I'm back from the integrator who builds robot arms for kitting and machine tending on lines laid out for people. They need a five-finger robot hand, so that an arm can use the same handles, bins and tools as the operators. They would take 1,000 a year.

What it must do:
- Eleven joints, with the thumb meeting the index finger pad to pad.
- Pinch with 15 N (1.5 kg) at a tip, and stand 49 N at any one tip.
- Carry a 30 kg tote by its handle: 300 N shared by the four closed fingers.
- Keep its grip when the emergency stop cuts the supply.
- Close the empty fingers from fully open in 1 s.
- Feel where contact lies under all five fingertips.
- Last a million grips, indoors and dry, at 5 to 40 °C, with some dust.

Limits: 545 g, which is what their arm's payload leaves. At most 250 mm from the arm's socket floor to the fingertip, and 100 mm across the palm without the thumb.

The arm is fixed. Its socket has a 36.5 H7 bore, 9.5 mm deep, with a hardened groove of 1.25 mm radius, 37.6 mm across, 5.7 mm above the floor. A 3 mm dowel stands 10 mm off centre. A floating 15-way Micro-D plug brings 24 V at 3 A, EtherCAT, CAN FD and RS485. No cable may run outside. A technician must be able to change the hand without loose parts, and a knock must not release it.

Cost: they will pay if we can build it for about €2,500.

On our side, it's the usual robotics workshop: CNC machining, assembly and test, with printing for trials. Outside we can call on casting, forging, metal injection and plastics moulding, rubber, sheet metal and springs, gear cutting, grinding, heat treatment, plating, electronics assembly and the drive catalogues.

## Design

**What 49 N at a fingertip does to a knuckle**

I start with the number of motors. Eleven joints with a motor each, even at 24.5 g apiece, come to 270 g, half the mass allowance, and the cost aim rules them out as well. So I drive six joints and link five. Each finger has a driven knuckle and a middle joint that follows it. The thumb needs two drives, one to swing it across the palm and one to bend it, and its tip follows the bend.

A linked finger loads its drive harder than a stiff one, because the tip moves with both joints. With 49 N acting 42 mm beyond the middle joint and 82 mm from the knuckle, and the joints turning nearly one to one, the knuckle has to hold 49 × (0.082 + 0.042 × 1.05) = 6.2 N m. The tote is milder: 75 N a finger, even as far out as the middle joint, is 75 × 0.0405 = 3.0 N m.

A cord on a drum of 7 mm radius would need 6.2 / 0.007 = 890 N, more than a 1 mm steel rope bears. A push rod on a 7 mm crank is worse: at the ends of an 83° stroke its arm falls to 5.2 mm, which asks for 1,190 N. The cord would also need a brake to keep the grip, and the rod a self-locking screw. A worm gives the reduction, the right-angle turn and the holding in one mesh, and needs a brake only against creep, so I put a worm gearbox in each knuckle, with its motor lying down the palm.

The worm is single-start, module 0.6, 7.2 mm pitch diameter, on 12 mm centres with nine teeth of a 28-tooth wheel. Its lead angle is atan(0.6 / 7.2) = 4.8°. With its plain bushes I estimate that it locks down to a friction of 0.04. At 6.2 N m the teeth carry 6.2 / 0.0084 = 740 N, and I estimate 1.2 GPa on the flanks. Bronze teeth would not stand that, so the sector is case-hardened 16MnCr5 and the worm is hardened stainless 420.

For the motors I buy 13 mm coreless gearmotors. A finger's gives 0.3 N m, and with an estimated 27% efficiency behind the gearhead the knuckle has 0.3 × 28 × 0.27 = 2.27 N m, which I rate at 2.2. A 15 N pinch square on the pad, with the index in its pinching position, has 75 mm about the knuckle and 36 mm about the middle joint, so it needs 1.7 N m. The thumb's shorter motors give 0.25 N m each, hence 1.85 N m. Bending against 15 N takes 1.3 N m, and swinging against it at the full 115 mm takes 1.7.

The torque leaves the sector through a 2.5 mm dowel, 5.3 mm from the axle. That is 1,170 N, half to each arm of the finger's yoke, across 3.5 mm between its seats: 585 × 1.75 / 1.53 = 670 MPa in bending, which a hardened dowel bears, at about 1,800 MPa. That counts on the yoke's 1.8 mm arms to clamp its ends, and the pressure in those seats is still to be worked out. The same dowel runs in a notch of the housing and is the end stop, so a stop costs no extra piece.

**Fingers 21 mm apart**

The yoke is 14 mm wide, and the cover's screw heads bring it to 19.8 mm. At 21 mm pitch, neighbouring heads clear by 1.1 mm or more. All four fingers are the same module, which makes at least 4,000 a year of each piece.

The middle joint is driven by a crossed link. At 49 N it pulls 49 × 42 / 4.16 = 495 N. I split it into two 0.8 mm leaves that straddle the sector. At the eye each has 1.32 mm² and bears 188 MPa, plus the bending from its step inward. With that I estimate 480 MPa, and 220 at the rated load that the grips repeat; full-hard 301 strip bears 1,400.

The frames are milled from 7075. Die casting would suit the count, but I estimate 420 MPa in the finger's fork at 50 N sideways on the tip, beyond a casting alloy. Milling asks for inside corners of 1.6 mm and shapes that open to two or three sides.

Under each tip pad lies a bought tactile film, 0.2 mm thick. Its least bend radius is 5 mm, so the cores have noses of 6 mm radius, and the film's face strains 0.1 / 6.1 = 1.6%. The pads have flats that are parallel when thumb and index hold something 10 mm thick.

**Two motors crossing in the palm**

The swing gearbox lies across the hand under a milled saddle, and its motor passes 1 mm in front of the little finger's. That crossing sets the palm's depth. A carrier with two yokes at right angles joins swing to bend. One gearbox design serves all six axes; only the bend housing differs, with closer stops and two rails that seat the thumb's frame. That makes 6,000 worms and sectors a year, enough to pay for a hob.

The seven plastic pieces are moulded in PC-ABS with about 1.5° of draft on their outsides. At this volume moulds pay, where printing would cost labour on every hand. The link leaves and gear guards are laser-cut and formed, which saves a blanking die.

**Holding in the arm's groove**

The groove asks for something that expands into it. A sprung push sleeve would be quick, but a knock could open it. I use twenty 3/32 inch balls in a cage, driven outward by a nut on an M30 × 0.5 thread. Tightened to 6 N m with a hook spanner, it also pulls the cage on to the socket's floor. Two turns back move it 1 mm, the balls sink and the hand comes off with nothing loose. The dowel takes roll, and a Micro-D socket in the stub mates as the hand goes on.

**Wires, boards and assembly**

The drive board sits under the back shell, on a gap pad that leads heat into the frame. The bus board is on the palm side. Each fingertip's four wires pass behind the middle joint and in front of the knuckle, so one joint pays out what the other takes up. Between the two they slide in a bent 2.2 mm tube, clear of the leaves.

Each gearbox is built first and shimmed to 0.03 to 0.08 mm of end play. The finger is built on it and goes on the palm frame with two screws. Then come the thumb, the boards and the shells. For service the thumb's boot unbuttons and four screws open the palm.

**Against the hand-over note**

The motor brakes and wire gaiters called for below are not yet in the model that follows. Both hold up its release, as do the integrator's answer on mass, the measured efficiency and the costing.

- Joints: met, eleven.
- Length: met, about 223 mm of 250. Width: met, about 86 mm of 100.
- Mass: missed. I estimate 611 g against 545; the motors alone are 175 g. Steel gears and metal frames are what I trade for the tip load. No cheap change saves that 66 g and what the brakes and gaiters add, so I have to ask the integrator: can the arm take it if the heaviest load comes down by as much?
- Closing: met by the four fingers. 620 rpm / 28 is 133°/s, so 83° takes 0.62 s of the 1 s. The thumb's full 85° swing takes 1.2 s. I have yet to ask whether the 1 s covers the thumb, which would then need a faster motor.
- Pinch of 15 N: met on torque pad to pad, 1.7 of 2.2 N m in the index and 1.3 of 1.85 in the thumb's bend. Sideways, the swing's 1.7 of 1.85 is too close for an estimated efficiency, which has to be measured before release.
- Pad to pad: met, though with nothing between them the flats are about 10° from parallel.
- 49 N at a tip and the 300 N tote: to be tested. The worms have to hold these loads, which are beyond the motors' rated torque. The tote also loads the wrist's ball races, at an estimated 3.6 GPa.
- Grip without supply: missed, because there is no brake behind the worm. How well the worms hold alone is to be tested, under vibration too. If a finger's worm creeps, a 30 kg tote can fall on someone, and if the thumb's does, a pinched part drops. So each of the six motors must get a spring-applied brake; 6.2 / (28 × 50) = 0.0044 N m holds a finger through the 50:1 gearhead even without friction. Room, mass and current have to be worked out, and room is scarcest behind the thumb's motors.
- Touch: met in layout, with a sensor in all five tips. The film is a purchase specification that a supplier has yet to confirm.
- Supply: met, because the controllers share out the 3 A. A finger lifting its rated load at full speed takes about 1.1 A, so four cannot do it together.
- Arm socket, buses and release: met. The pilot is 36.5 g6, the balls reach 37.6 mm across, the dowel's hole is 10 mm off centre, and 12 of the 15 contacts carry the supply and three buses. Only turning the nut releases the hand; a push can't.
- No outside cable: met between arm and hand. Missed at the fingers, where the touch wires lie open for about 20 mm in front of each knuckle and 10 mm or more behind each middle joint. The thumb's lie open at its last joint. A soft rubber gaiter must cover each of these runs, and its drag on the joint has to be worked out.
- 5 to 40 °C: to be tested. I estimate an 18 K rise, so 58 °C at worst, and the controllers cut back at 70.
- Dust and a million grips: to be tested. Only the base of the thumb has a boot; the finger joints and the thumb's last joint are open, and need seals if dust wears them. The touch wires flex on a radius of about 3 mm, which is tight, so their flex life has to be worked out.
- €2,500: not costed, which must be done before release. Six motors, one gearbox design, one finger module and moulded shells serve it; the six brakes count against it.

One limit for the user: with the thumb at 38° of swing, the index must stop at 66° of its 83° or it meets the thumb's boot.

design.py (build123d, millimetres) builds the pieces and their assembly, and ends with product, the parts list, where each made piece names the folder of its shop programs. Its other words: bodies: what moves as one, the first standing still; joins: how the copies of a body hold; joints: a tree, each at 0 in the pose drawn; stops: copies that meet at the end of a range; loops: pins that close a linkage; couples: gears, screws, belts and cables; springs: their two ends; order: each copy with the way it comes from, and how far; show: about six seconds of the product at work; stands: false if it is held, hung or bolted down; mounted: what a wall, door or bench holds; slings: cloth or cord fast to two bodies; part_of: the larger machine; carries: the load of its use; yearly: how many are made in a year; spec: the ratings, loads, sizes and flows of such a product; drives: what moves each axis; tools: tool points with their payload; harnesses: wires and cables with their ends, holds and runs, cut to length. Part 1 of 3:

FILE: design.py
"""Five-finger robot hand: 11 joints, six worm drives, touch sensors in the tips, round wrist stub."""
import math
from bisect import bisect
from functools import cache
from itertools import accumulate

from build123d import *


# ---------------------------------------------------------------- axes and pose
# A digit's own frame has X along its hinge, Y toward the pads and Z along the open digit.
FINGERS = ("index", "middle", "ring", "little")
FINGER_PITCH = 21
KNUCKLE_X = [-29 + k * FINGER_PITCH for k in range(4)]
KNUCKLE_Y = 7.5
KNUCKLE_Z = (124, 127, 127, 121)
KNUCKLE_LEAN = (1.5, 0, 0, 2)
GAP_X = [x + FINGER_PITCH / 2 for x in KNUCKLE_X[:3]]
FINGER_POSE = (8, 5, 20, 29)
FINGER_RANGE = 83
INNER_LENGTH, TIP_LENGTH, TIP_SET = 40.5, 56, 10  # TIP_SET: bend of the middle joint in the open hand
ANCHOR, CRANK = (-3.4, 4.9), (4.3, 3.8)  # link pins on housing and tip core; they give the tip 87 degrees
THUMB_ROOT = (-20, 21.5, 58)  # the swing motor passes 1 mm in front of the little finger's
SWING_OPEN, SWING_POSE, SWING_RANGE = 15, 58, 85
BEND_OPEN, BEND_RANGE = 4, 55
CARRIER_LENGTH, CARRIER_RISE, THUMB_LENGTH, THUMB_DROP = 19.5, 2.2, 61, 6.2
THUMB_TIP_LENGTH, THUMB_TIP_SET = 35, 28
THUMB_ANCHOR, THUMB_CRANK = (-0.8, -4.2), (5, 3.3)  # they give the thumb's tip 27 degrees

# ---------------------------------------------------------------- worm gearbox, six alike
MODULE, WHEEL_TEETH, WORM_PITCH_D, PRESSURE, BACKLASH = 0.6, 28, 7.2, 25, 0.04  # worm and sector each have this backlash, for the quench and the plating
LEAD = math.pi * MODULE
LEAD_ANGLE = math.degrees(math.atan(MODULE / WORM_PITCH_D))  # 4.8 degrees: between its plain bushes the worm locks down to a friction of 0.04
WHEEL_R = MODULE * WHEEL_TEETH / 2
CENTRES = WHEEL_R + WORM_PITCH_D / 2
WORM_D, WORM_ROOT_D = WORM_PITCH_D + 2 * MODULE, WORM_PITCH_D - 2.5 * MODULE
WORM_GROOVE = LEAD / 2 - 2.5 * MODULE * math.tan(math.radians(PRESSURE)) + BACKLASH  # width at the root
WORM_Z, WORM_END, WORM_NECK_D, WORM_COLLAR = (-3, 2.7), -12.6, 5.4, (6.6, 1)  # collar: diameter, width
TANG, TANG_DEPTH = 1.5, 2.4
SECTOR_TEETH, SECTOR_R, SECTOR_WIDTH, HUB_D, HUB_WIDTH = 9, 9.2, 4, 6, 6
THROAT_D, TOOTH_ANGLE = WORM_PITCH_D - 2 * MODULE, 360 / WHEEL_TEETH
SECTOR_FROM = 180 - 1.5 * TOOTH_ANGLE
SECTOR_TO = SECTOR_FROM + SECTOR_TEETH * TOOTH_ANGLE
TOP_BUSH, LOW_BUSH = (3, 6, 3), (4, 9.5, 3.2)  # bore, outside, length; their inner faces take the worm's thrust
TOP_SEAT_Z, LOW_SEAT_Z, END_PLAY = 3.2, -7, 0.05  # the two thrust faces
SHIM = (3, 6, 0.3)  # bore, outside, thickness; each gearbox is gauged and takes the one of 0.1 to 0.5, in steps of 0.05, that leaves 0.03 to 0.08 of end play
WORM_ROOM_D, TOP_RELIEF, BUSH_PROUD = 8.6, (4, 0.2), 0.2
HEAD_R, HEAD_HALF, FOOT_HALF, POCKET_HALF, POCKET_R = 7, 5.1, 6.2, 3.05, 2.1
HOOD_Y, HOOD_R, BACK_Y, BACK_R, STEP_Z, FOOT_Z = -CENTRES - 5.1, 2.5, -CENTRES - 6, 3, 1, -14.5
RELIEF_Y = -6.4
TAIL_Y, TAIL_Z, TAIL_SCREWS = (-5.3, -1.3), -31, (-21, -28)
POCKET_FLOORS = [(-5.6, -10, 10), (-6.8, -8.2, 10), (-7.4, -6.55, 10), (-8.4, -5.9, 5.9), (-9.6, -4.3, 4.3)]  # floor y, from z, to z
AXLE_D, BUSH_D = 4, 5.5
DRIVE_PIN_D, DRIVE_R, DRIVE_BOSS_R = 2.5, 5.3, 2.3  # the pin beside the axle by which the sector turns its yoke
STOP_OPEN, STOP_SHUT, BEND_SHUT = -2, FINGER_RANGE + 2, BEND_RANGE + 2  # the drive pin runs in a notch of the housing's cheeks, and lands on its ends at these angles
NOTCH_R, NOTCH_CORNER, HORN_R = 3.9, 1.35, 0.7  # floor of that notch, its corners, which cradle the pin, and its outer ends
ARM_X, ARM_R = (5.2, 7), 4.8  # the yoke that straddles a gearbox
RUN, BOND, PRESS, LEAD_IN = 0.03, 0.03, 0.02, 0.3  # play of a running fit and of a bonded seat, grip of a press fit, chamfer
DRIVE_SEAT_D, DRIVE_BORE_D = DRIVE_PIN_D - PRESS, DRIVE_PIN_D - PRESS / 2  # reamed for the drive pin in yoke and sector
GUARD_T, GUARD_R, GUARD_BEND_R, GUARD_RISE, GUARD_WRAP, GUARD_LIP = 0.3, SECTOR_R + 0.25, 1.2, 36, 44, 0.5  # the strip over a finger's sector: it rises and wraps by these angles
GUARD_FOOT = (4, -14.4, -8.4)  # half width, from y, to y
CUTTER_R = 1.6  # usual inside corner of milled pieces

# Gearmotors: 13 mm brushless coreless, planetary head, Hall sensors, threaded nose
MOTOR_D, FINGER_MOTOR_LENGTH, THUMB_MOTOR_LENGTH = 13, (14, 34), (14, 24)  # gearhead, motor
NOSE_D, NOSE_PITCH, NOSE_THREAD, NOSE_PILOT_D, NOSE_BORE, NOSE_RECESS = 10, 0.5, 3.2, 9.2, 5, 3
MOTOR_SHAFT_D, MOTOR_Z = 3, FOOT_Z - 0.1  # the nose seats on the low bush, so the motor's face stays clear

# ---------------------------------------------------------------- fingers
PIN_D, PIN_BUSH_D, PIN_BUSH_LENGTH = 3, 4, 8.4  # middle joint
PIN_LENGTH, PIN_CHAMFER, PIN_THREAD = 11.5, 0.15, 3.8
FORK_X, FORK_R = (4.3, 5.8), 3.3
YOKE_Z, FORK_Z, WAIST_HALF, WAIST_Z, CHANNEL_HALF = 8.6, 33, 4.3, (16, 28), 3.1
FRAME_BACK, FRAME_WAIST_BACK, FRAME_FRONT = -6.2, -4.4, 3
BRIDGES = [(-5.2, YOKE_Z, 12.5), (-2.2, 21, 30)]  # inner face y, from z, to z; the upper one braces the fork against a sideways grip
LINK_T, LINK_WIDTHS, LINK_EYE_R, LINK_PIN_D, LINK_BEND = 0.8, (2, 3), 1.85, 2, 5  # widths at the eyes and at the step; radius of the bends in thicknesses
LINK_HOLES, THUMB_LINK_HOLES = (2.05, 2.03), (2.05, 2.05)  # reamed to a running fit on the anchor's pin and on the crank's
LINK_X, LINK_JOG = 2.15, (14, 31)  # inner face of a leaf beside the sector; where it steps to the middle
THUMB_LINK_T, THUMB_LINK_X, THUMB_LINK_JOG, THUMB_LINK_WIDTHS = 1.5, (7.1, 3.4), (29, 35), (2.6, 3.6)
ANCHOR_LENGTH, CRANK_PIN_LENGTH, STUD_LENGTH, STUD_HEAD = 3, 6, 3.4, (3, 0.5)
GUIDE_D, GUIDE_WALL, GUIDE_START = 2.2, 0.2, (-5.05, 27.5)  # the tube that leads the sensor's wires between the leaves; y and z of its upper mouth
GUIDE_LEGS, GUIDE_R, GUIDE_BEND = (9, 5, 0.5), 5, 60
PIVOT_HEAD, PIVOT_SHOULDER, PIVOT_THREAD = (6, 0.7), (4, 2.2), 3
CORE_HALF, CORE_R, LUG_R, BLADE_Y, BLADE_Z = 2.75, 3.5, 2, (-3.3, -0.1), (12, 46)
SLOT_WIDTH, SLOT_FLOOR = 1.8, [(2.5, -4), (2.65, 0.3), (1.7, 9)]
TIP_SCREWS, TIP_SCREW_HOLE, TIP_BOSS_D = (20, 28), 1.9, 3.6
SENSOR_HALF, SENSOR_T, SENSOR_LEGS = 2.75, 0.2, (13.9, 0.5)  # the sensor's film lies along the core and bends over its nose
READOUT_T, READOUT_LENGTH, READOUT_ROOM = 1, 4, (0.2, 0.5)  # the sensor's stiff end, with chip and leads; the room above it and ahead of it
NOSE_R, NOSE_BEND, PULP = 6, 55, 2  # PULP: rubber between the sensor and the flat by which a tip pinches
PINCH_SETBACK = 1.6  # from the end of the bend back to the middle of that flat
TIP_NOSE, THUMB_NOSE = (-2.35, 48.73, 13), (-4, 27.2, 0)  # y and z of the bend's centre, and the slope up to it; the flats are parallel 10 mm apart
COVER_WALL, COVER_HOLE_D, TIP_WALL, DRAFT = 1.2, 4.1, 1.5, 1.5

# Skins are rows of z, left, right, back, front and fullness
COVER_ROWS = [(z, -w, w, back, 7, 3.8) for z, w, back in [(-5, 9.1, -10.7), (3, 9.1, -10.7), (9, 8.8, -10.5), (15, 7.3, -9.2), (22, 6.7, -7.8), (30, 7, -7.5), (38, 7.9, -7.5), (46, 7.9, -7.5)]]
COVER_END, CHEEK_R, ARCH, WINDOW = -4, 4.3, (6.7, 11.2, 5.5), (4.7, 33.8, 4.2)  # openings: half width, z, corner
PAD_ROWS = [(z, -w, w, 0, front, 3) for z, w, front in [(12, 7.6, 6.2), (16, 6.9, 6.8), (22, 6.6, 7), (27, 6.7, 6.8), (30.5, 6.9, 6.2)]]
PAD_GROOVE_Y = 4.9
TIP_PARTING, TIP_DOME = 1.5, 6.5
TIP_ROWS = [(z, -w, w, back, front, 3) for z, w, back, front in [(-6, 7.7, -7, 6), (10, 7.7, -7.6, 6), (20, 7.5, -8.4, 5.5), (32, 7.1, -8.4, 5.6), (41, 6.8, -7.3, 6.8), (TIP_LENGTH, 6.3, -5.3, 7.8)]]
TIP_LUG_X, TIP_LUG_R, TIP_SLOT_Z, TIP_FLARE_Z = (2.9, 4.05), 4.5, 4, (5.2, 8.6)
NAIL, NAIL_DEPTH, CUTICLE = [(5.8, 38), (5, TIP_LENGTH - 1.2, 4.4)], 0.55, [(-10, 37), (2, 47)]

# ---------------------------------------------------------------- thumb
CARRIER_WEB = (8.5, 10.8)
BEAM_HALF, BEAM_TOP, BEAM_START = 2.5, 1.7, 17
BEAM_FLARE, BEAM_FLARE_R = (50, 54.5), 6  # the beam widens into its fork while it is still deep
BEAM_FOOT_HALF, RAIL_HEIGHT, RAIL_RAMP = 4.7, 1.5, 4  # the beam's foot lies between two rails of the bend gearbox
BEAM_SADDLE, BEAM_SADDLE_Z = 2.6, (40, 47)  # the covers' roof lies on the saddle, which takes a grasp's load
BEAM_NECK, BEAM_NECK_Z = -3.1, (56.8, 52.3)  # top of the neck; z of the hollows above and below it
BEAM_REBATE = (2.8, FORK_R - THUMB_DROP, 1)  # wall x, floor y and corner of the rooms over the fork, for the link and for the sensor's wires
THUMB_CORE_HALF, THUMB_BLADE_Y, THUMB_BLADE_Z = 4, (-2, 2), (10, 31)
THUMB_REBATE = (0.1 - THUMB_LINK_X[1], 2.9)  # floor x and wall y of the link's room beside the crank
THUMB_COVER_ROWS = [(z, low, high, -w, w, 3.8) for z, low, high, w in [(39, -19.9, 4, 8.2), (47, -19.9, 4, 8.2), (53, -19.9, 3.8, 8.2), (58, -18.3, 3.7, 8), (62, -14.8, 3.2, 7.9), (66, -11.8, 2.2, 7.8)]]
SEAM_PEGS, SEAM_PEG, SEAM_BOSS_D = [(2.4, 51), (-16.3, 58.2)], (1.2, 1.6, 3.4), (3.2, 1.8)  # pegs across the covers' seam: places; diameter, length and depth of hole; bosses of hole and peg
SLEEVE_ROWS = [(z, -w, w, -d, d, 2.6) for z, w, d in [(5, 8.5, 7.2), (10, 8.4, 7.1), (15, 8.2, 6.9)]]
SLEEVE_NOTCH, SLEEVE_SCOOP = (4.9, 12), (2.8, 8, 2.4)  # over the crank, and beside each pivot: half width, z, corner
CAP_ROWS = [(z, -w, w, -d, d, 2.6) for z, w, d in [(15, 8.2, 6.9), (21, 7.9, 6.5), (THUMB_TIP_LENGTH, 7.2, 5.6)]]
CAP_DOME = 7
SEAT_TILT, SEAT_HOLE, BOOT_WALL, BOOT_LIP, BOOT_SQUEEZE = 24, (16.5, 18), 1, 1.5, 0.2
BOOT_DRIFT = math.tan(math.radians(90 - SWING_OPEN - SWING_POSE - SEAT_TILT))
BOOT_ROWS = [(z, BOOT_DRIFT * z - palm, BOOT_DRIFT * z + back, low, high, n) for z, palm, back, low, high, n in [  # its folds are deep on the palm's side, which the swing draws out
    (0, 18.5, 18.5, -19.5, 20, 2), (5, 20, 19.2, -20, 20.3, 2), (11, 14.5, 16.5, -18.4, 17, 2.1), (17, 19, 18, -19.5, 19.4, 2.1), (23, 13, 15, -17.9, 15, 2.2), (29, 17.5, 16, -18.6, 17, 2.2),
    (35, 11.8, 13.2, -17, 12, 2.3), (41, 16, 14.2, -17.6, 14.3, 2.3), (47, 11.4, 11.6, -16.2, 10, 2.5), (53, 14.6, 12.2, -17.1, 12, 2.5), (58, 10.3, 10.3, -16.7, 10.7, 3.5),
    (61, 9.15, 9.15, -15.75, 10.05, 3.8), (64, 9.1, 9.1, -15.5, 10.25, 3.8)]]
CUFF_RIM, CUFF_BEAD = 0.6, (0.6, 40.6)  # the bead round the covers' rim that keeps the cuff on: its height, and z of its face

# ---------------------------------------------------------------- palm
WRIST_TOP, SHELL_FOOT, SHELL_WALL = 19.5, 19.6, 1.5
PALM_ROWS = [(18.5, -20.4, 20.2, -21, 21, 2), (27, -26, 27.5, -21.5, 22.2, 2.3), (35, -31.5, 34, -21.9, 23.9, 2.9), (42, -36.5, 38, -21.9, 25.1, 3.35), (50, -39.5, 40, -21.6, 25.3, 3.55), (60, -41.3, 41, -21.1, 25.3, 3.7),
             (72, -42, 41.8, -20.5, 25.3, 3.9), (86, -41.3, 42.8, -19.6, 23.7, 4.25), (100, -40.5, 43.1, -17.3, 20.9, 4.5), (110, -40, 42.9, -14.9, 18.8, 5.5), (123, -39.2, 42.6, -12.8, 16.5, 6)]
HEEL = {27: 3.2, 35: 2.4}  # at these heights the palm shell stands out beyond the back shell, under the thumb
VALLEY_Z, VALLEY_DEPTH, VALLEY_WIDTH = (84, 110), 4.5, 3.4  # furrows that run from the notches down the back
SWELLINGS = [*((x, 100, 6, 6, 0.7) for x in KNUCKLE_X), (GAP_X[1], 48, 7, 15, 0.4)]  # under each knuckle, and the crest above the wrist: x, z, half width, half length, height
NOTCH_Z, NOTCH_HALF, TAB_GAP = 108.5, 2.1, 5
PALM_TOP, PALM_EDGE_R, PALM_FLAT = 111, 4, [(24.7, 72), (18.4, 104)]
KNUCKLE_SLOT_HALF, WIRE_SLOT = 7, (2, 13.3)
GROMMET_Y, GROMMET_Z, GROMMET_T, GROMMET_BORE, GROMMET_SLIT = 11, 109.2, 2, 1.3, 0.6
GROMMET_HALF = [(WIRE_SLOT[0] + 0.3, KNUCKLE_Y + TAIL_Y[1], 0), (*WIRE_SLOT, 1), (GROMMET_SLIT / 2, WIRE_SLOT[1], 0), (GROMMET_SLIT / 2, GROMMET_Y + GROMMET_BORE / 2, 0),
                (GROMMET_BORE / 2, GROMMET_Y + GROMMET_SLIT / 2, 0), (GROMMET_BORE / 2, GROMMET_Y - GROMMET_BORE / 2, 0.6)]
BULKHEAD_Z = 107.4
PALM_PAD, PALM_PAD_R, PALM_PAD_AT = (42, 17, 1.5), 5, (5, 90)
SHELL_SCREWS_TOP, SHELL_SCREWS_LOW = [(GAP_X[0], 103), (GAP_X[2], 103)], [(-23.3, 34), (25, 34)]
BOSS_D, WELL_D, WELL_BORE = 4.4, 7, 4.6
SEAT_Y, SWING_NOTCH_Y = KNUCKLE_Y + TAIL_Y[1], THUMB_ROOT[1] - CENTRES - MOTOR_D / 2 - 0.8
PLATE_Y, POST_Y, RIB_Y, LOW_RIB_Y = (5.4, 9.2), 10.4, -11.4, -6.5
UPPER_PLATE = [(-20.5, 65, 0), (25, 65, 0), (25, 84, 4), (40, 88, 2), (40, 104, 2), (28, 109, 2), (-24, 109, 2), (-37.2, 107, 2), (-37.2, 91, 2), (-20.5, 86, 4)]
LOWER_TOP, BOARD_GAP = 51, 0.4  # ribs and finger motors lie this far under the drive board
GAP_PAD = (60, 16, 0.5, 77)  # width, height, x, z; 0.5 thick, and drawn as it is squeezed
LOWER_PLATE = [(-17.3, 22, 0), (17.3, 22, 0), (17.3, 28.5, 3.2), (26, 31.4, 2), (28.6, 36, 2), (25, 41, 4), (25, LOWER_TOP, 0),
               (-20.5, LOWER_TOP, 0), (-20.5, 40, 4), (-26.9, 36, 2), (-24.3, 31.4, 2), (-17.3, 28.5, 3.2)]
FRAME_WINDOWS = [(-8, 81.5, 13, 19), (13, 81.5, 12, 19), (0, 35, 11, 10)]  # x, z, width, height
RIB_WIDTH, RIB_Z, RIBS = 4, (44, 92), [(-18.5, 60), (2.5, 44), (22.5, 60)]  # x, and z from which a rib has its full height
FOOT_T, FOOT_HOLE_D, FOOT_HOLE_Y, FOOT_CORNER = 5.5, 11.6, -2, 2.5
BUTTRESS_X, BUTTRESS_Z, BUTTRESS_R = (6.1, 8.8), (42.5, 46.5), 2.1  # the middle rib forks round the wires and stands on the foot, between its screws
BRACKET_X, BRACKET_HALF, BRACKET_Y, BRACKET_CLAMP = (-9.5, 12), 13, (THUMB_ROOT[1] + TAIL_Y[1], THUMB_ROOT[1] + 1.5), 6  # Y: the two faces of its web
BRACKET_RELIEF = (MOTOR_D / 2 + 0.7, THUMB_ROOT[1] - CENTRES + 4)  # room round the swing motor: half width, y of its floor
BRACKET_ROWS = [THUMB_ROOT[2] + side * 9.7 for side in (-1, 1)]
BRACKET_SCREWS, BRACKET_DOWELS = [(x, z) for z in BRACKET_ROWS for x in (-6, 8.5)], [(-1.3, z) for z in BRACKET_ROWS]  # M2.5 and 2 m6 x 6
BOARD_T, BOARD_HOLE_D = 1, 2.2
DRIVE_BOARD = [(-18.5, 37.5), (19.5, 37.5), (19.5, 44), (30.5, 44), (30.5, 96), (-29.5, 96), (-29.5, 44), (-18.5, 44)]
DRIVE_BOARD_SCREWS = [(RIBS[0][0], 88), (RIBS[2][0], 88), (RIBS[1][0], 66.5)]
BUS_BOARD = [(-15, 71.5), (33, 71.5), (33, 98.5), (-27.5, 98.5), (-27.5, 80), (-15, 80)]
BUS_BOARD_SCREWS, POST_D = [(-15.5, 95), (22, 95), (3, 76.5)], 4.6
DRIVE_SOCKETS = {"J1": (-23.4, 47.4, 0), "J2": (-12.3, 40.7, 0), "J3": (13.3, 40.7, 0), "J4": (24.4, 47.4, 0), "J5": (25.5, 56.8, 90), "J6": (-24.5, 58.8, 270),
                 "J7": (0.5, 43, 0), "J8": (-25, 84.7, 270)}  # x, z, turn; all on the open side, with their mouths at the edges
BUS_SOCKETS = {"J1": (-23.3, 95.2), "J2": (-8, 95.2), "J3": (13, 95.2), "J4": (28.8, 95.2), "J5": (21, 74.7), "J6": (-21.8, 85)}
MOTOR_LEADS = [("M{}_U", "yellow"), ("M{}_V", "green"), ("M{}_W", "blue"), ("M{}_VDD", "red"), ("GND", "black"), ("M{}_HA", "white"), ("M{}_HB", "grey"), ("M{}_HC", "violet")]
SENSOR_LINES = ["VDD{}", "GND", "SCL{}", "SDA{}"]
BUS_LINES = [("ECAT_RX-", "blue"), ("ECAT_RX+", "white"), ("ECAT_TX-", "orange"), ("ECAT_TX+", "yellow"), ("RS485_A", "grey"), ("RS485_B", "violet"), ("CANH", "brown"), ("CANL", "green")]
LINK_LINES = [("LINK_VDD>+3V3", "red"), ("GND", "black"), ("CMD1", "yellow"), ("ACK1", "green"), ("CMD2", "blue"), ("ACK2", "white")]

# ---------------------------------------------------------------- wrist
COLLAR_D, COLLAR_Z, SPIGOT_D, SPIGOT_TOP = 42, 15, 37.6, 22
STUB_D, ROOM_D, FLOOR_T = 29, 24.5, 5
STUB_THREAD_D, STUB_PITCH, STUB_THREAD, STUB_RELIEF_D, SHOULDER_Z = 28, 0.5, 2.1, 27.2, 3  # the ball cage's thread
LOCK_THREAD_D, LOCK_THREAD, LOCK_RELIEF = 30, (9, 13.8), (30.2, 8.6, 9.6)  # the release ring's thread, of the same pitch: from and to on the stub; relief in the ring
SOCKET_SHELL, SOCKET_FLANGE, SOCKET_BODY = (13.9, 6.3, 4.9), (23.5, 7.6, 2.4), (13.9, 6.8, 3)  # Micro-D socket of 15 ways, MIL-DTL-83513/02
SOCKET_SCREWS, SOCKET_WINDOW = [(-9.08, 0), (9.08, 0)], (14.3, 6.7, CUTTER_R)
KEY_AT, KEY_D = (0, 10), 3  # H7, for the arm's dowel: the hand goes in one way round, and the dowel takes the roll torque
FOOT_SCREWS, FLANGE_THREAD = [(side * x, y) for side in (1, -1) for x, y in ((14.7, 2.3), (13.3, -7.6))], 5.3
BALLS, BALL_D, BALL_CIRCLE_R, BALL_Z = 20, 2.381, 17.6, 5.75  # 3/32 inch
POCKET_D, POCKET_END = 2.5, BALL_CIRCLE_R + 0.05
CAGE = [(35, 0), (36.48, 2), (36.48, 7.1)]  # diameter, z; the pilot is 36.5 g6
CAGE_NOTCHES, CAGE_NOTCH = 8, (6, 0.8, 18.2)  # in its end, for the spanner that screws it on: diameter, depth, radius of their centres
RACE_R, RACE_CONTACT, RACE_TOP = 1.25, 35, 9  # the release ring's race; the angles of the balls' contact and of its upper edge count down from the radius
SKIRT_D, WAIST_D, WAIST_TOP, RELEASE_STROKE = 33.9, 31.5, 8.2, 1
RING_BORE = SKIRT_D + 0.1
RELEASE_RING, RELEASE_HOLLOW = [(39, 11.4), (39, 13.7), (38, 13.7), (38, 14.7)], (34.4, 13)  # diameter, z
SPANNER_SLOTS, SPANNER_SLOT = (55, 125), (4, 18.1, 0.8)  # in the ring's rim on the palm's side: angles; width, radius of the floor, corner
THRUST_RING, BRIGHT_RING = (36.4, 8.2, 9.7), (36.4, CAGE[-1][1], 8.2)  # diameter, from z, to z
LID_BORE, NECK_D, NECK_TOP = 35.1, 35.14, 9.6  # both rings are pressed on the cage's neck
WAVE_D, WAVE_T, WAVES = (34.1, 36.3), 0.2, 4


# ================================================================ outlines and skins
def profile(plane, corners):
    """A polygon on a plane; a corner (u, v, r) is rounded with r."""
    with BuildSketch() as sketch:
        Polygon(*[c[:2] for c in corners], align=None)
        for u, v, r in (c for c in corners if len(c) > 2 and c[2]):
            fillet(sketch.vertices().sort_by_distance((u, v, 0))[0], r)
    return plane * sketch.sketch


def belt(plane, wheels):
    """The outline of a belt laid anticlockwise round wheels (u, v, r); r = 0 is a corner, and a negative r bends it inward."""
    spans = []
    for (u0, v0, r0), (u1, v1, r1) in zip(wheels, wheels[1:] + wheels[:1]):
        out = math.atan2(v1 - v0, u1 - u0) - math.acos((r0 - r1) / math.hypot(u1 - u0, v1 - v0))
        spans.append([Vector(u + r * math.cos(out), v + r * math.sin(out)) for u, v, r in ((u0, v0, r0), (u1, v1, r1))])
    with BuildSketch() as sketch:
        with BuildLine():
            for (a, b), (c, _) in zip(spans, spans[1:] + spans[:1]):
                Line(a, b)
                if (c - b).length > 1e-6:
                    TangentArc(b, c, tangent=b - a)
        make_face()
    return plane * sketch.sketch


def both_sides(corners):
    """A symmetric outline from its right half."""
    return corners + [(-c[0], *c[1:]) for c in reversed(corners)]


def at_y(y):
    """The front plane (X right, Z up) at a depth; it faces the back of the hand."""
    return Plane.XZ.offset(-y)


def block(x, y, z):
    """A box between two values on each axis."""
    return Solid.make_box(x[1] - x[0], y[1] - y[0], z[1] - z[0], Plane((x[0], y[0], z[0])))


def peg(x, z, y0, y1, d, draft=0.5):
    """A moulded boss or cored hole along Y that is d across at y0 and grows toward y1."""
    length = abs(y1 - y0)
    return Solid.make_cone(d / 2, d / 2 + length * math.tan(math.radians(draft)), length, Plane((x, y0, z), z_dir=(0, y1 - y0, 0)))


def turned(steps):
    """The half section of a round piece on Z, from (diameter, z) corners."""
    return profile(Plane.XZ, [(d / 2, z) for d, z in steps])


def arch(z, x0, x1, y, n, parting, sink, count):
    """Half a section, from the parting over its crown at y; n = 2 is an ellipse and 6 nearly square."""
    half, high = (x1 - x0) / 2, y - parting
    lean = math.tan(math.radians(DRAFT)) * abs(high)
    fine = []
    for k in range(401):
        cos, rise = math.cos(k * math.pi / 400), math.sin(k * math.pi / 400) ** (2 / n) * (k < 400)
        fine.append(Vector(x0 + half + (half - lean * rise) * math.copysign(abs(cos) ** (2 / n), cos), parting + high * rise, z))
    run = [0, *accumulate((b - a).length for a, b in zip(fine, fine[1:]))]
    spots = [(bisect(run, s := run[-1] * k / count) - 1, s) for k in range(1, count)]
    points = [fine[i] + (fine[i + 1] - fine[i]) * ((s - run[i]) / (run[i + 1] - run[i])) for i, s in spots]
    points = [fine[0], *(p + Vector(0, sink(p) if sink else 0) for p in points), fine[-1]]
    ways = [Vector(-lean, way * high).normalized() * (run[-1] / count) for way in (1, -1)]
    return Edge.make_spline(points, ways, parameters=list(range(count + 1)), scale=False)


def even(rows, count):
    """Rows at even steps, on curves that pass through the given ones and never overshoot them."""
    steps = [math.hypot(b[0] - a[0], max(abs(v - u) for u, v in zip(a[1:5], b[1:5]))) for a, b in zip(rows, rows[1:])]
    rates = [[(v - u) / h for u, v in zip(a, b)] for a, b, h in zip(rows, rows[1:], steps)]
    slopes = [rates[0], *([2 * p * q / (p + q) if p * q > 0 else 0 for p, q in zip(a, b)] for a, b in zip(rates, rates[1:])), rates[-1]]
    out = []
    for i in range(count):
        s, k = i * sum(steps) / (count - 1), 0
        while k < len(steps) - 1 and s > steps[k]:
            s, k = s - steps[k], k + 1
        t, h = s / steps[k], steps[k]
        out.append([(1 + 2 * t) * (1 - t) ** 2 * a + t * (1 - t) ** 2 * h * p + t * t * (3 - 2 * t) * b + t * t * (t - 1) * h * q for a, b, p, q in zip(rows[k], rows[k + 1], slopes[k], slopes[k + 1])])
    return out


def skin(rows, side=0, parting=0, wall=0, dome=0, sink=None, points=16, sections=20):
    """A smooth solid along Z: the back half (side -1), the front half (1) or both. With a wall it is the room inside, which runs past open ends and the parting."""
    if wall:
        near = [(rows[max(k - 1, 0)], rows[min(k + 1, len(rows) - 1)]) for k in range(len(rows))]
        rows = [[r[0], *(r[i] + wall * math.hypot(1, (b[i] - a[i]) / (b[0] - a[0])) * (1 if i % 2 else -1) for i in range(1, 5)), r[5]] for r, (a, b) in zip(rows, near)]
        rows[0][0] -= 0.5
        rows[-1][0] += -wall if dome else 0.5
    if dome:
        *rows, (z, x0, x1, y0, y1, n) = rows
        for f in (1, 0.99, 0.97, 0.93, 0.87, 0.8, 0.7, 0.6, 0.5, 0.4, 0.3, 0.2, 0.12):
            rows.append((z - (dome - wall) * (1 - math.sqrt(1 - f * f)), x0 * f, x1 * f, parting + (y0 - parting) * f, parting + (y1 - parting) * f, n))
    level, wires = parting - 0.3 * side * bool(wall), []
    for z, x0, x1, y0, y1, n in even(rows, sections):
        edges = [arch(z, x0, x1, y, n, level, sink, points) for way, y in ((-1, y0), (1, y1)) if side in (0, way)]
        wires.append(Wire(edges + [Edge.make_line((x0, level, z), (x1, level, z))] * abs(side)))
    return Solid.make_loft(wires)


# ================================================================ linkages
def flexed(point, angle):
    """A point (y, z) turned toward the pads."""
    cos, sin = math.cos(math.radians(angle)), math.sin(math.radians(angle))
    return point[0] * cos + point[1] * sin, point[1] * cos - point[0] * sin


def crank_pin(base, middle):
    """Where a finger's crank pin lies in its knuckle's frame."""
    y, z = flexed(CRANK, TIP_SET + middle)
    return flexed((y, z + INNER_LENGTH), base)


def middle_angle(base):
    """The angle that the crossed link gives the middle joint."""
    low, high = -5, 110
    for _ in range(40):
        angle = (low + high) / 2
        low, high = (angle, high) if math.dist(crank_pin(base, angle), ANCHOR) > LINK_LENGTH else (low, angle)
    return angle


def link_place(x, start, end):
    """The place of a link whose length runs along its Z, from one pin (y, z) toward the other."""
    return Pos(x, *start) * Rot(-math.degrees(math.atan2(end[0] - start[0], end[1] - start[1])), 0, 0)


LINK_LENGTH = math.dist(crank_pin(0, 0), ANCHOR)
THUMB_PIN = flexed((flexed(THUMB_CRANK, THUMB_TIP_SET)[0] - THUMB_DROP, -flexed(THUMB_CRANK, THUMB_TIP_SET)[1] - THUMB_LENGTH), -BEND_OPEN)
THUMB_LINK_LENGTH = math.dist(THUMB_PIN, THUMB_ANCHOR)
SWING_ZERO = (STOP_OPEN + STOP_SHUT - SWING_RANGE) / 2  # the swing's range lies midway between its stops
SWING_PIN, BEND_PIN = flexed((0, DRIVE_R), SWING_ZERO - SWING_OPEN), flexed((0, -DRIVE_R), BEND_OPEN)
CARRIER_STUD = (CARRIER_RISE + THUMB_ANCHOR[0], CARRIER_LENGTH - THUMB_ANCHOR[1])


# ================================================================ gearbox
def polar(r, angle):
    return r * math.cos(math.radians(angle)), r * math.sin(math.radians(angle))


def stop_notch(shut):
    """The drive pin's way: a round floor and two flat ends, each parallel to the radius of the pin that lands on it."""
    half, floor = DRIVE_PIN_D / 2, NOTCH_R + NOTCH_CORNER
    first, last = ([(*flexed((side * half, 12), angle), 0), (*flexed((side * (half - NOTCH_CORNER), floor), angle), NOTCH_CORNER)] for side, angle in ((-1, STOP_OPEN), (1, shut)))
    return belt(Plane.XY, [*first, (0, 0, -NOTCH_R), *last[::-1]])


def worm_bore():
    floor, room, core = TOP_SEAT_Z + TOP_BUSH[2], TOP_SEAT_Z - BUSH_PROUD, LOW_SEAT_Z - LOW_BUSH[2]
    return [(NOSE_D, FOOT_Z), (NOSE_D, core), (LOW_BUSH[1], core), (LOW_BUSH[1], LOW_SEAT_Z), (WORM_ROOM_D, LOW_SEAT_Z), (WORM_ROOM_D, room), (TOP_BUSH[1] + 2 * LEAD_IN, room),
            (TOP_BUSH[1], room + LEAD_IN), (TOP_BUSH[1], floor), (TOP_RELIEF[0], floor), (TOP_RELIEF[0], floor + TOP_RELIEF[1])]


def led_in(d, half, both=True):
    """A bore along Z with a lead-in at its upper face, or at both."""
    mouth = [(0, half + 1), (d + 2 * LEAD_IN, half + 1), (d + 2 * LEAD_IN, half), (d, half - LEAD_IN)]
    with BuildPart() as bore:
        revolve(turned(mouth + [(size if both else min(size, d), -z) for size, z in reversed(mouth) if both or z > half]), Axis.Z)
    return bore.part


def gearbox_housing(shut):
    """Its tail is screwed into a seat of the palm frame, the thumb's bracket or the thumb's frame."""
    neck = (TAIL_Y[1] + 2.2, -9.8, -2.2)
    side = [(BACK_Y, FOOT_Z, 0), (TAIL_Y[0], FOOT_Z, 0), (TAIL_Y[0], TAIL_Z, 0), (TAIL_Y[1], TAIL_Z, 0), neck, (0, 0, HEAD_R),
            (HOOD_Y + HOOD_R, HEAD_R - HOOD_R, HOOD_R), (BACK_Y, STEP_Z, 0)]
    with BuildPart() as housing:
        with BuildSketch(Plane.YZ) as cheek:
            add(belt(Plane.XY, side))
            add(stop_notch(shut), mode=Mode.SUBTRACT)
            fillet([cheek.vertices().sort_by_distance((*flexed((way * DRIVE_PIN_D / 2, HEAD_R), angle), 0))[0] for way, angle in ((-1, STOP_OPEN), (1, shut))], HORN_R)
        extrude(amount=FOOT_HALF, both=True)
        extrude(profile(Plane.XY, both_sides([(FOOT_HALF, BACK_Y, BACK_R), (FOOT_HALF, 10)])), 40, both=True, mode=Mode.INTERSECT)
        relief = [(10, -8), (10, 10), (-20, 10), (-20, STEP_Z), (RELIEF_Y, STEP_Z), (RELIEF_Y, -8, 2.2)]
        for way in (1, -1):  # room for the yoke
            extrude(profile(Plane.YZ.offset(way * HEAD_HALF), relief), 2, dir=(way, 0, 0), mode=Mode.SUBTRACT)
        revolve(Pos(0, -CENTRES) * turned([(0, FOOT_Z), *worm_bore(), (0, worm_bore()[-1][1])]), Axis((0, -CENTRES, 0), (0, 0, 1)), mode=Mode.SUBTRACT)
        for floor, z0, z1 in POCKET_FLOORS:
            extrude(profile(at_y(floor), both_sides([(POCKET_HALF, z0, POCKET_R), (POCKET_HALF, z1, POCKET_R)])), 20, dir=(0, 1, 0), mode=Mode.SUBTRACT)
        add(TO_RIGHT * led_in(BUSH_D, HEAD_HALF), mode=Mode.SUBTRACT)
        with BuildSketch(at_y(TAIL_Y[1])):  # M2
            with Locations(*[(0, z) for z in TAIL_SCREWS]):
                Circle(1)
        extrude(amount=TAIL_Y[1] - TAIL_Y[0], mode=Mode.SUBTRACT)
    return housing.part


def make_knuckle_housing():
    """Gearbox of the fingers and of the thumb's swing."""
    with BuildPart() as housing:
        add(gearbox_housing(STOP_SHUT))
        with BuildSketch(Plane.YZ):
            with Locations(ANCHOR):
                Circle(LINK_PIN_D / 2)
        extrude(amount=FOOT_HALF, both=True, mode=Mode.SUBTRACT)
    return housing.part


def make_bend_housing():
    """Gearbox of the thumb's bend, with its stops closer together. Two rails on its tail seat the thumb's frame and take the swing's moment off the screws."""
    face, top = TAIL_Y[1], TAIL_Y[1] + RAIL_HEIGHT
    rail = [(face, TAIL_Z), (top, TAIL_Z), (top, -BEAM_START), (face, RAIL_RAMP - BEAM_START)]
    with BuildPart() as housing:
        add(gearbox_housing(BEND_SHUT))
        for way in (1, -1):
            extrude(profile(Plane.YZ.offset(way * FOOT_HALF), rail), FOOT_HALF - BEAM_FOOT_HALF - RUN / 2, dir=(-way, 0, 0))
    return housing.part


def worm_steps():
    top, low, shoulder, collar = TOP_BUSH[0] - RUN, LOW_BUSH[0] - RUN, TOP_SEAT_Z - SHIM[2] - END_PLAY, LOW_SEAT_Z + WORM_COLLAR[1]
    end = TOP_SEAT_Z + TOP_BUSH[2] - 0.1
    return [(top - 2 * LEAD_IN, end), (top, end - LEAD_IN), (top, shoulder), (WORM_NECK_D, shoulder), (WORM_NECK_D, WORM_Z[1]), (WORM_D, WORM_Z[1]), (WORM_D, WORM_Z[0]), (WORM_NECK_D, WORM_Z[0]),
            (WORM_NECK_D, collar), (WORM_COLLAR[0], collar), (WORM_COLLAR[0], LOW_SEAT_Z), (low, LOW_SEAT_Z), (low, WORM_END + LEAD_IN), (low - 2 * LEAD_IN, WORM_END)]


def make_worm():
    """Single start, right hand; the gearhead's tang drives it by the slot and takes no thrust."""
    steps, over = worm_steps(), WORM_D / 2 + 0.1
    mouth = WORM_GROOVE / 2 + (over - WORM_ROOT_D / 2) * math.tan(math.radians(PRESSURE))
    with BuildPart() as groove:
        with BuildLine():
            Helix(LEAD, LEAD, WORM_PITCH_D / 2)
        sweep(profile(Plane.XZ, [(WORM_ROOT_D / 2, -WORM_GROOVE / 2), (over, -mouth), (over, mouth), (WORM_ROOT_D / 2, WORM_GROOVE / 2)]), is_frenet=True)
    with BuildPart() as worm:
        revolve(Rot(0, 0, 45) * turned([(0, steps[0][1]), *steps, (0, WORM_END)]), Axis.Z)
        for turn in range(-2, 2):
            add(Pos(0, 0, turn * LEAD) * groove.part, mode=Mode.SUBTRACT)
        add(block((-3, 3), (-TANG / 2, TANG / 2), (WORM_END, WORM_END + TANG_DEPTH)), mode=Mode.SUBTRACT)
    return worm.part


def tooth_gap(z):
    """A gap of the sector, on X, at z from its middle plane: what the worm's thread sweeps there as it rolls on the pitch circle."""
    def thread(x, way):
        half = (LEAD / 2 + BACKLASH) / 2 - (math.hypot(CENTRES - x, z) - WORM_PITCH_D / 2) * math.tan(math.radians(PRESSURE))
        return way * half + LEAD * math.atan2(z, CENTRES - x) / math.tau

    def flank(x, way):
        y = (WHEEL_R - x) * 1e-6 / (thread(x + 1e-6, way) - thread(x, way))
        return flexed((x, y), math.degrees((y - thread(x, way)) / WHEEL_R))

    root, over = CENTRES - math.sqrt((WORM_D / 2 + MODULE / 4) ** 2 - z * z), SECTOR_R
    with BuildSketch(Plane.XY.offset(z)) as gap:
        with BuildLine():
            for way in (1, -1):
                ThreePointArc(*[flank(x, way) for x in (root, (root + over) / 2, over)])
            ThreePointArc(flank(root, 1), polar(root, math.degrees(thread(root, 0) / WHEEL_R)), flank(root, -1))
            Line(flank(over, 1), flank(over, -1))
        make_face()
    return gap.sketch


def sector_outline():
    root = WHEEL_R - MODULE
    fan = [(*polar(r, a), 0) for r, a in ((root, SECTOR_FROM), (12, SECTOR_FROM), (12, (SECTOR_FROM + SECTOR_TO) / 2), (12, SECTOR_TO), (root, SECTOR_TO))]
    return belt(Plane.XY, [(0, 0, HUB_D / 2 + 0.2), (0, DRIVE_R, DRIVE_BOSS_R), (-5.4, 6.6, -2.1), *fan])


def make_worm_sector():
    """Nine teeth of a throated 28-tooth wheel, which touch the worm along lines: 0.7 GPa at the rated torque and 1.2 at the peak tip load, which bronze teeth would not bear.
    Its sides keep the link leaves on their pins, and the sensor's wires pass over the bare side of its hub."""
    with BuildPart() as gap:
        loft([tooth_gap(k * (SECTOR_WIDTH + 0.2) / 4) for k in range(-2, 3)])
    with BuildPart() as sector:
        Cylinder(SECTOR_R, SECTOR_WIDTH)
        Torus(CENTRES, THROAT_D / 2, mode=Mode.SUBTRACT)
        extrude(sector_outline(), SECTOR_WIDTH, both=True, mode=Mode.INTERSECT)
        with PolarLocations(0, SECTOR_TEETH + 1, SECTOR_FROM, SECTOR_TO - SECTOR_FROM, endpoint=True):
            add(gap.part, mode=Mode.SUBTRACT)
        Cylinder(HUB_D / 2, HUB_WIDTH)
        add(led_in(AXLE_D + PRESS / 2, HUB_WIDTH / 2), mode=Mode.SUBTRACT)
        add(Pos(0, DRIVE_R) * led_in(DRIVE_BORE_D, SECTOR_WIDTH / 2), mode=Mode.SUBTRACT)
    return sector.part


def yoke_bores(pin):
    """The seats of axle and drive pin in a yoke, along Z."""
    return [Pos(at) * led_in(d, ARM_X[1], both=False) for at, d in (((0, 0), AXLE_D), (pin, DRIVE_SEAT_D))]


def ground_pin(d, length, lead_in, thread=0):
    with BuildPart() as pin:
        Cylinder(d / 2, length)
        chamfer(pin.edges().filter_by(GeomType.CIRCLE), lead_in)
        if thread:
            with Locations((0, 0, length / 2), (0, 0, -length / 2)):  # M2
                Cylinder(1, 2 * thread, mode=Mode.SUBTRACT)
    return pin.part


def make_axle():
    """Pressed through yoke and sector; it turns in the housing's bushes, and its ends take the pivot screws of a finger's cover."""
    return ground_pin(AXLE_D + PRESS, 2 * ARM_X[1], LEAD_IN, PIN_THREAD)


def make_drive_pin():
    """Pressed through yoke and sector beside the axle, so that the torque passes without play."""
    return ground_pin(DRIVE_PIN_D, 2 * ARM_X[1], LEAD_IN)


def bush_steps(outside, length):
    return [(outside - BOND - 0.2, 0), (outside - BOND, LEAD_IN), (outside - BOND, length)]


def bush(bore, outside, length):
    with BuildPart() as part:
        revolve(turned([(bore, 0), *bush_steps(outside, length), (bore, length)]), Axis.Z)
    return part.part


def make_axle_bush():
    return bush(AXLE_D + PRESS + RUN, BUSH_D, HEAD_HALF - POCKET_HALF)


def thrust_bush(bore, outside, length):
    """Journal and thrust bearing of the worm in one; it goes in either way round."""
    with BuildPart() as part:
        Cylinder((outside - BOND) / 2, length, align=(Align.CENTER, Align.CENTER, Align.MIN))
        Hole(bore / 2)
        chamfer(part.edges().filter_by(GeomType.CIRCLE), PIN_CHAMFER)
    return part.part


def make_top_bush():
    return thrust_bush(*TOP_BUSH)


def make_low_bush():
    return thrust_bush(*LOW_BUSH)


def guard_line():
    """The underside of a gear guard as corners (y, z, r): flat on the hood, up, and round the sector's teeth."""
    rise, half = math.radians(GUARD_RISE), GUARD_WRAP / 2
    knee = (HEAD_R * math.cos(rise) - GUARD_R) / math.sin(rise)
    return [(GUARD_FOOT[1], HEAD_R, 0), (knee, HEAD_R, GUARD_BEND_R + GUARD_T), (*flexed((0, GUARD_R / math.cos(math.radians(half))), half - GUARD_RISE), GUARD_R),
            (*flexed((GUARD_LIP, GUARD_R), GUARD_WRAP - GUARD_RISE), 0)]


def guard_outline(end):
    half, heel, toe = GUARD_FOOT
    return both_sides([(half, heel), (half, toe - 1), (SECTOR_WIDTH / 2, toe), (SECTOR_WIDTH / 2, end)])


def make_gear_guard():
    """Bonded on a knuckle's hood. It reaches between the link's leaves and under the finger's bridge, and roofs the greased teeth up to the closed stop."""
    corners = guard_line()
    with BuildPart() as guard:
        with BuildLine(Plane.YZ):
            FilletPolyline(*[c[:2] for c in corners], radius=[c[2] for c in corners[1:-1]])
        sweep(profile(at_y(GUARD_FOOT[1]), both_sides([(HEAD_HALF, HEAD_R), (HEAD_HALF, HEAD_R + GUARD_T)])))
        extrude(profile(Plane.XY, guard_outline(HEAD_R)), 2 * HEAD_R, dir=(0, 0, 1), mode=Mode.INTERSECT)
    return guard.part


def make_pin_bush():
    return bush(PIN_D, PIN_BUSH_D, PIN_BUSH_LENGTH)

# ================================================================ fingers
def make_finger_frame():
    """Yoke, channel for links and wires, and fork of the middle joint."""
    side = [(0, 0, ARM_R), (FRAME_FRONT + 4, 11.5, -4), (FRAME_FRONT + 4, FORK_Z, -4), (0, INNER_LENGTH, FORK_R), (-FORK_R - 4, FORK_Z + 1, -4), (FRAME_WAIST_BACK, WAIST_Z[1], 0),
            (FRAME_WAIST_BACK - 4, 18, -4), (FRAME_BACK, BRIDGES[0][2], 0), (FRAME_BACK, YOKE_Z + 2, 0)]
    front = [(ARM_X[1], -6), (ARM_X[1], 7, 4), (WAIST_HALF, WAIST_Z[0], 4), (WAIST_HALF, WAIST_Z[1], 4), (FORK_X[1], FORK_Z + 2, 4), (FORK_X[1], INNER_LENGTH + 5)]
    with BuildPart() as frame:
        extrude(belt(Plane.YZ, side), ARM_X[1], both=True)
        extrude(profile(Plane.XZ, both_sides(front)), 10, both=True, mode=Mode.INTERSECT)
        gaps = [[(ARM_X[0], -6), (ARM_X[0], YOKE_Z, CUTTER_R)], [(CHANNEL_HALF, BRIDGES[0][2], CUTTER_R), (CHANNEL_HALF, BRIDGES[1][1], CUTTER_R)],
                [(CHANNEL_HALF, BRIDGES[1][2], CUTTER_R), (CHANNEL_HALF, FORK_Z - 1), (FORK_X[0], FORK_Z + 2, 4), (FORK_X[0], INNER_LENGTH + 5)]]
        for gap in gaps:
            extrude(profile(Plane.XZ, both_sides(gap)), 10, both=True, mode=Mode.SUBTRACT)
        for y, z0, z1 in BRIDGES:
            add(block((-CHANNEL_HALF, CHANNEL_HALF), (y, 10), (z0 - 2, z1 + 2)), mode=Mode.SUBTRACT)
        with BuildSketch(Plane.XY.offset(BRIDGES[1][1] - 1)):  # the lead guide's seat
            with Locations((0, GUIDE_START[0])):
                Circle((GUIDE_D + BOND) / 2)
        extrude(amount=BRIDGES[1][2] - BRIDGES[1][1] + 2, mode=Mode.SUBTRACT)
        add([TO_RIGHT * bore for bore in yoke_bores((-DRIVE_R, 0))], mode=Mode.SUBTRACT)
        with BuildSketch(Plane.YZ):
            with Locations((0, INNER_LENGTH)):
                Circle(PIN_D / 2)
        extrude(amount=ARM_X[1], both=True, mode=Mode.SUBTRACT)
    return frame.part


def leaf(length, jog, step, way, t=LINK_T, widths=LINK_WIDTHS, holes=LINK_HOLES):
    """A link of spring strip along Z. Its inner face starts at x = 0 and steps inward between two bends; way = -1 is the other hand."""
    slope = math.atan2(step, jog[1] - jog[0])
    shift, r = t * math.tan(slope / 2), LINK_BEND * t
    edge = [(0, -3), (t, -3), (t, jog[0] + shift, r + t), (t - step, jog[1] + shift, r), (t - step, length + 3), (-step, length + 3), (-step, jog[1], r + t), (0, jog[0], r)]
    with BuildPart() as link:
        with BuildSketch(Plane.YZ):
            Polygon(*both_sides([(widths[0] / 2, 0), (widths[1] / 2, jog[0]), (widths[1] / 2, jog[1]), (widths[0] / 2, length)]), align=None)
            for z, d in zip((0, length), holes):
                with Locations((0, z)):
                    Circle(LINK_EYE_R)
                    Circle(d / 2, mode=Mode.SUBTRACT)
        extrude(amount=5, both=True)
        extrude(profile(Plane.XZ, [(way * c[0], *c[1:]) for c in edge]), 5, both=True, mode=Mode.INTERSECT)
    return link.part


def make_right_link():
    """Each leaf hangs on its own anchor pin, and the tip core's slot keeps the two together on the crank pin. Neither is welded, so both stay full hard (1400 MPa):
    they bear 220 MPa at the rated load and 480 at the peak tip load. Pushed, they lean on each other and on the channel's walls."""
    return leaf(LINK_LENGTH, LINK_JOG, LINK_X, 1)


def make_left_link():
    return leaf(LINK_LENGTH, LINK_JOG, LINK_X, -1)


@cache
def guide_line():
    corners = [Vector(GUIDE_START)]
    for leg, bends, angle in zip(GUIDE_LEGS, (1, 2, 1), (0, GUIDE_BEND, 0)):
        corners.append(corners[-1] + flexed((0, -leg - bends * GUIDE_R * math.tan(math.radians(GUIDE_BEND / 2))), -angle))
    with BuildLine() as line:
        FilletPolyline(*corners, radius=GUIDE_R)
    return Plane.YZ * line.wire()


def make_lead_guide():
    """The sensor's wires slide in it from behind the middle joint to the front of the knuckle. It passes the link's leaves where they are far apart."""
    with BuildPart() as guide:
        with BuildSketch(Plane((0, *GUIDE_START))):
            Circle(GUIDE_D / 2)
            Circle(GUIDE_D / 2 - GUIDE_WALL, mode=Mode.SUBTRACT)
        sweep(path=guide_line())
    return guide.part


def make_hinge_pin():
    """It is 0.1 shorter than the fork is wide, so that two pivot screws clamp the fork before they seat on it."""
    return ground_pin(PIN_D - RUN, PIN_LENGTH, PIN_CHAMFER, PIN_THREAD)


def dowel(d, length):
    with BuildPart() as pin:
        Cylinder(d / 2, length, align=(Align.CENTER, Align.CENTER, Align.MIN))
        chamfer(pin.edges().sort_by(Axis.Z)[0], PIN_CHAMFER)
    return pin.part


def make_anchor_pin():
    return dowel(LINK_PIN_D + PRESS, ANCHOR_LENGTH)


def on_nose(nose, y, z, bent=False):
    """A point (y, z) of a tip, from the centre of its nose: along the slope up to it, or along the face beyond the bend."""
    y, z = flexed((y, z), nose[2] - NOSE_BEND * bent)
    return nose[0] + y, nose[1] + z


def nose_place(nose):
    return Pos(0, *nose[:2]) * Rot(-nose[2], 0, 0)


def pinch_flat(nose):
    """The middle of a pad's flat, with Z pointing out of it."""
    return nose_place(nose) * Rot(NOSE_BEND, 0, 0) * Pos(0, NOSE_R + SENSOR_T + PULP, -PINCH_SETBACK) * TO_FRONT


def nose_room(nose, half, lift, length, reach):
    """The room in a rubber pad for a core's nose, or with a lift for the sensor on it."""
    r = NOSE_R + lift
    end = flexed((r, reach), -NOSE_BEND)
    with BuildPart() as room:
        extrude(nose_place(nose) * belt(Plane.YZ, [(r, -length, 0), (0, 0, r), (*end, 0), (end[0], -length, 0)]), half + 0.05, both=True)
    return room.part


def readout_room(nose, length):
    """The pocket that keeps pad, cap or sleeve off the sensor's stiff end."""
    half, above, ahead = SENSOR_HALF + 0.05, *READOUT_ROOM
    return nose_place(nose) * block((-half, half), (NOSE_R, NOSE_R + READOUT_T + above), (-length, READOUT_LENGTH + ahead - SENSOR_LEGS[0]))


def core_outline(crank, blade_y, blade_z, nose):
    y, z = on_nose(nose, NOSE_R, 0)
    foot = [(blade_y[1], z - (y - blade_y[1]) / math.tan(math.radians(nose[2])), 0)] if nose[2] else []
    return belt(Plane.YZ, [(0, 0, CORE_R), (*crank, LUG_R), (blade_y[1] + 3, blade_z[0], -3), *foot, (*nose[:2], NOSE_R), (*on_nose(nose, NOSE_R, SENSOR_LEGS[1], bent=True), 0),
                           (blade_y[0] + 1.5, blade_z[1] - 1.5, 1.5), (blade_y[0] - 3, blade_z[0] / 2, -3)])


def make_tip_core():
    with BuildPart() as core:
        extrude(core_outline(CRANK, BLADE_Y, BLADE_Z, TIP_NOSE), CORE_HALF, both=True)
        extrude(profile(Plane.YZ, [*SLOT_FLOOR, (10, SLOT_FLOOR[-1][1]), (10, SLOT_FLOOR[0][1])]), SLOT_WIDTH / 2, both=True, mode=Mode.SUBTRACT)
        with BuildSketch(Plane.YZ):
            Circle(PIN_BUSH_D / 2)
            with Locations(CRANK):
                Circle((LINK_PIN_D + BOND) / 2)
        extrude(amount=CORE_HALF, both=True, mode=Mode.SUBTRACT)
        with BuildSketch(Plane.XZ):
            with Locations(*[(0, z) for z in TIP_SCREWS]):
                Circle(TIP_SCREW_HOLE / 2)
        extrude(amount=5, mode=Mode.SUBTRACT)
    return core.part


@cache
def cover_skin(wall=0):
    return skin(COVER_ROWS, -1, FRAME_FRONT, wall)


def cover_trim():
    """What is kept of a finger cover: square at the knuckle, round cheeks at the middle joint, an arch and a window between the cheeks."""
    with BuildPart() as trim:
        side = [(-12, COVER_END + 0.3, 0), (4, COVER_END, 0), (4, INNER_LENGTH + CHEEK_R + 0.1, 0), (0, INNER_LENGTH, CHEEK_R), (-12, WINDOW[1] - 6, 0)]
        extrude(belt(Plane.YZ, side), 12, both=True)
        for opening in ([(ARCH[0], -9), ARCH], [WINDOW, (WINDOW[0], INNER_LENGTH + 9)]):
            extrude(profile(at_y(-12), both_sides(opening)), 17, dir=(0, 1, 0), taper=0.7, mode=Mode.SUBTRACT)
    return trim.part


def cover_holes():
    """The hole at the middle joint is long, to take the moulding's scatter."""
    with BuildSketch(Plane.YZ) as holes:
        Circle(COVER_HOLE_D / 2)
        with Locations((0, INNER_LENGTH)):
            SlotOverall(COVER_HOLE_D + 0.5, COVER_HOLE_D, rotation=90)
    return holes.sketch


def make_finger_cover():
    with BuildPart() as cover:
        add(cover_skin())
        add(cover_skin(COVER_WALL), mode=Mode.SUBTRACT)
        add(cover_trim(), mode=Mode.INTERSECT)
        extrude(cover_holes(), 12, both=True, mode=Mode.SUBTRACT)
    return cover.part


def pad_groove():
    return block((-CHANNEL_HALF, CHANNEL_HALF), (0, PAD_GROOVE_Y), (0, INNER_LENGTH))


def make_finger_pad():
    with BuildPart() as pad:
        add(skin(PAD_ROWS, 1, FRAME_FRONT, sections=10))
        add(pad_groove(), mode=Mode.SUBTRACT)
    return pad.part


@cache
def tip_skin(wall=0):
    return skin(TIP_ROWS, -1, TIP_PARTING, wall, TIP_DOME, sections=36)


def nail():
    # Its side walls run along the mould's pull
    with BuildPart() as recess:
        extrude(profile(at_y(-10), both_sides(NAIL)), 10 + TIP_PARTING - 0.2, dir=(0, 1, 0), taper=1)
        extrude(profile(Plane.YZ, [*CUTICLE, (2, 60), (-10, 60)]), 10, both=True, mode=Mode.INTERSECT)
        add(tip_skin(NAIL_DEPTH), mode=Mode.SUBTRACT)
    return recess.part


def bush_saddle():
    seat = PIN_BUSH_D / 2 + 0.15
    with BuildPart() as saddle:
        extrude(belt(Plane.YZ, [(0, 0, seat), (4, -seat - 0.1, 0), (4, seat + 0.1, 0)]), TIP_LUG_X[1] + 1, both=True)
    return saddle.part


def tip_trim():
    """What is kept of a tip shell: it narrows to two round lugs that sit on the bush."""
    top = TIP_LENGTH + 2
    front = [(TIP_LUG_X[0], TIP_SLOT_Z, 1), (TIP_LUG_X[0], -5.5), (TIP_LUG_X[1], -5.5), (TIP_LUG_X[1], TIP_FLARE_Z[0]), (8.2, TIP_FLARE_Z[1]), (8.2, top)]
    with BuildPart() as trim:
        extrude(profile(at_y(TIP_PARTING + 0.5), both_sides(front)), 12, dir=(0, -1, 0), taper=0.6)
        extrude(belt(Plane.YZ, [(0, 0, TIP_LUG_R), (3, -TIP_LUG_R - 0.1, 0), (3, top, 0), (-11, top, 0), (-11, 8, 0)]), 10, both=True, mode=Mode.INTERSECT)
        add(bush_saddle(), mode=Mode.SUBTRACT)
    return trim.part


def tip_room():
    """The hollow of a tip shell, less its lugs and screw bosses."""
    with BuildPart() as room:
        add(tip_skin(TIP_WALL))
        extrude(profile(at_y(3), both_sides([(9, -8), (9, TIP_SLOT_Z - 0.6)])), 14, dir=(0, -1, 0), taper=-1, mode=Mode.SUBTRACT)
        for z in TIP_SCREWS:
            add(peg(0, z, BLADE_Y[0], -10, TIP_BOSS_D, 1), mode=Mode.SUBTRACT)
            add(peg(0, z, -7.45, BLADE_Y[0] + 0.5, 1.3))
    return room.part


def make_tip_shell():
    with BuildPart() as shell:
        add(tip_skin())
        add(nail(), mode=Mode.SUBTRACT)
        add(tip_room(), mode=Mode.SUBTRACT)
        add(tip_trim(), mode=Mode.INTERSECT)
    return shell.part


@cache
def tip_pad_form():
    with BuildPart() as form:
        add(skin(TIP_ROWS[1:], 1, TIP_PARTING, dome=TIP_DOME, sections=30))
        split(bisect_by=Plane(pinch_flat(TIP_NOSE)), keep=Keep.BOTTOM)
    return form.part


def tip_pad_room():
    length = SENSOR_LEGS[0] + 3
    return [nose_room(TIP_NOSE, SENSOR_HALF, SENSOR_T, length, SENSOR_LEGS[1] + 1), readout_room(TIP_NOSE, length)]


def make_tip_pad():
    """Its flat stands proud of the shell's rim, so a pinch is on rubber and over the sensor."""
    with BuildPart() as pad:
        add(tip_pad_form())
        add(tip_pad_room(), mode=Mode.SUBTRACT)
    return pad.part
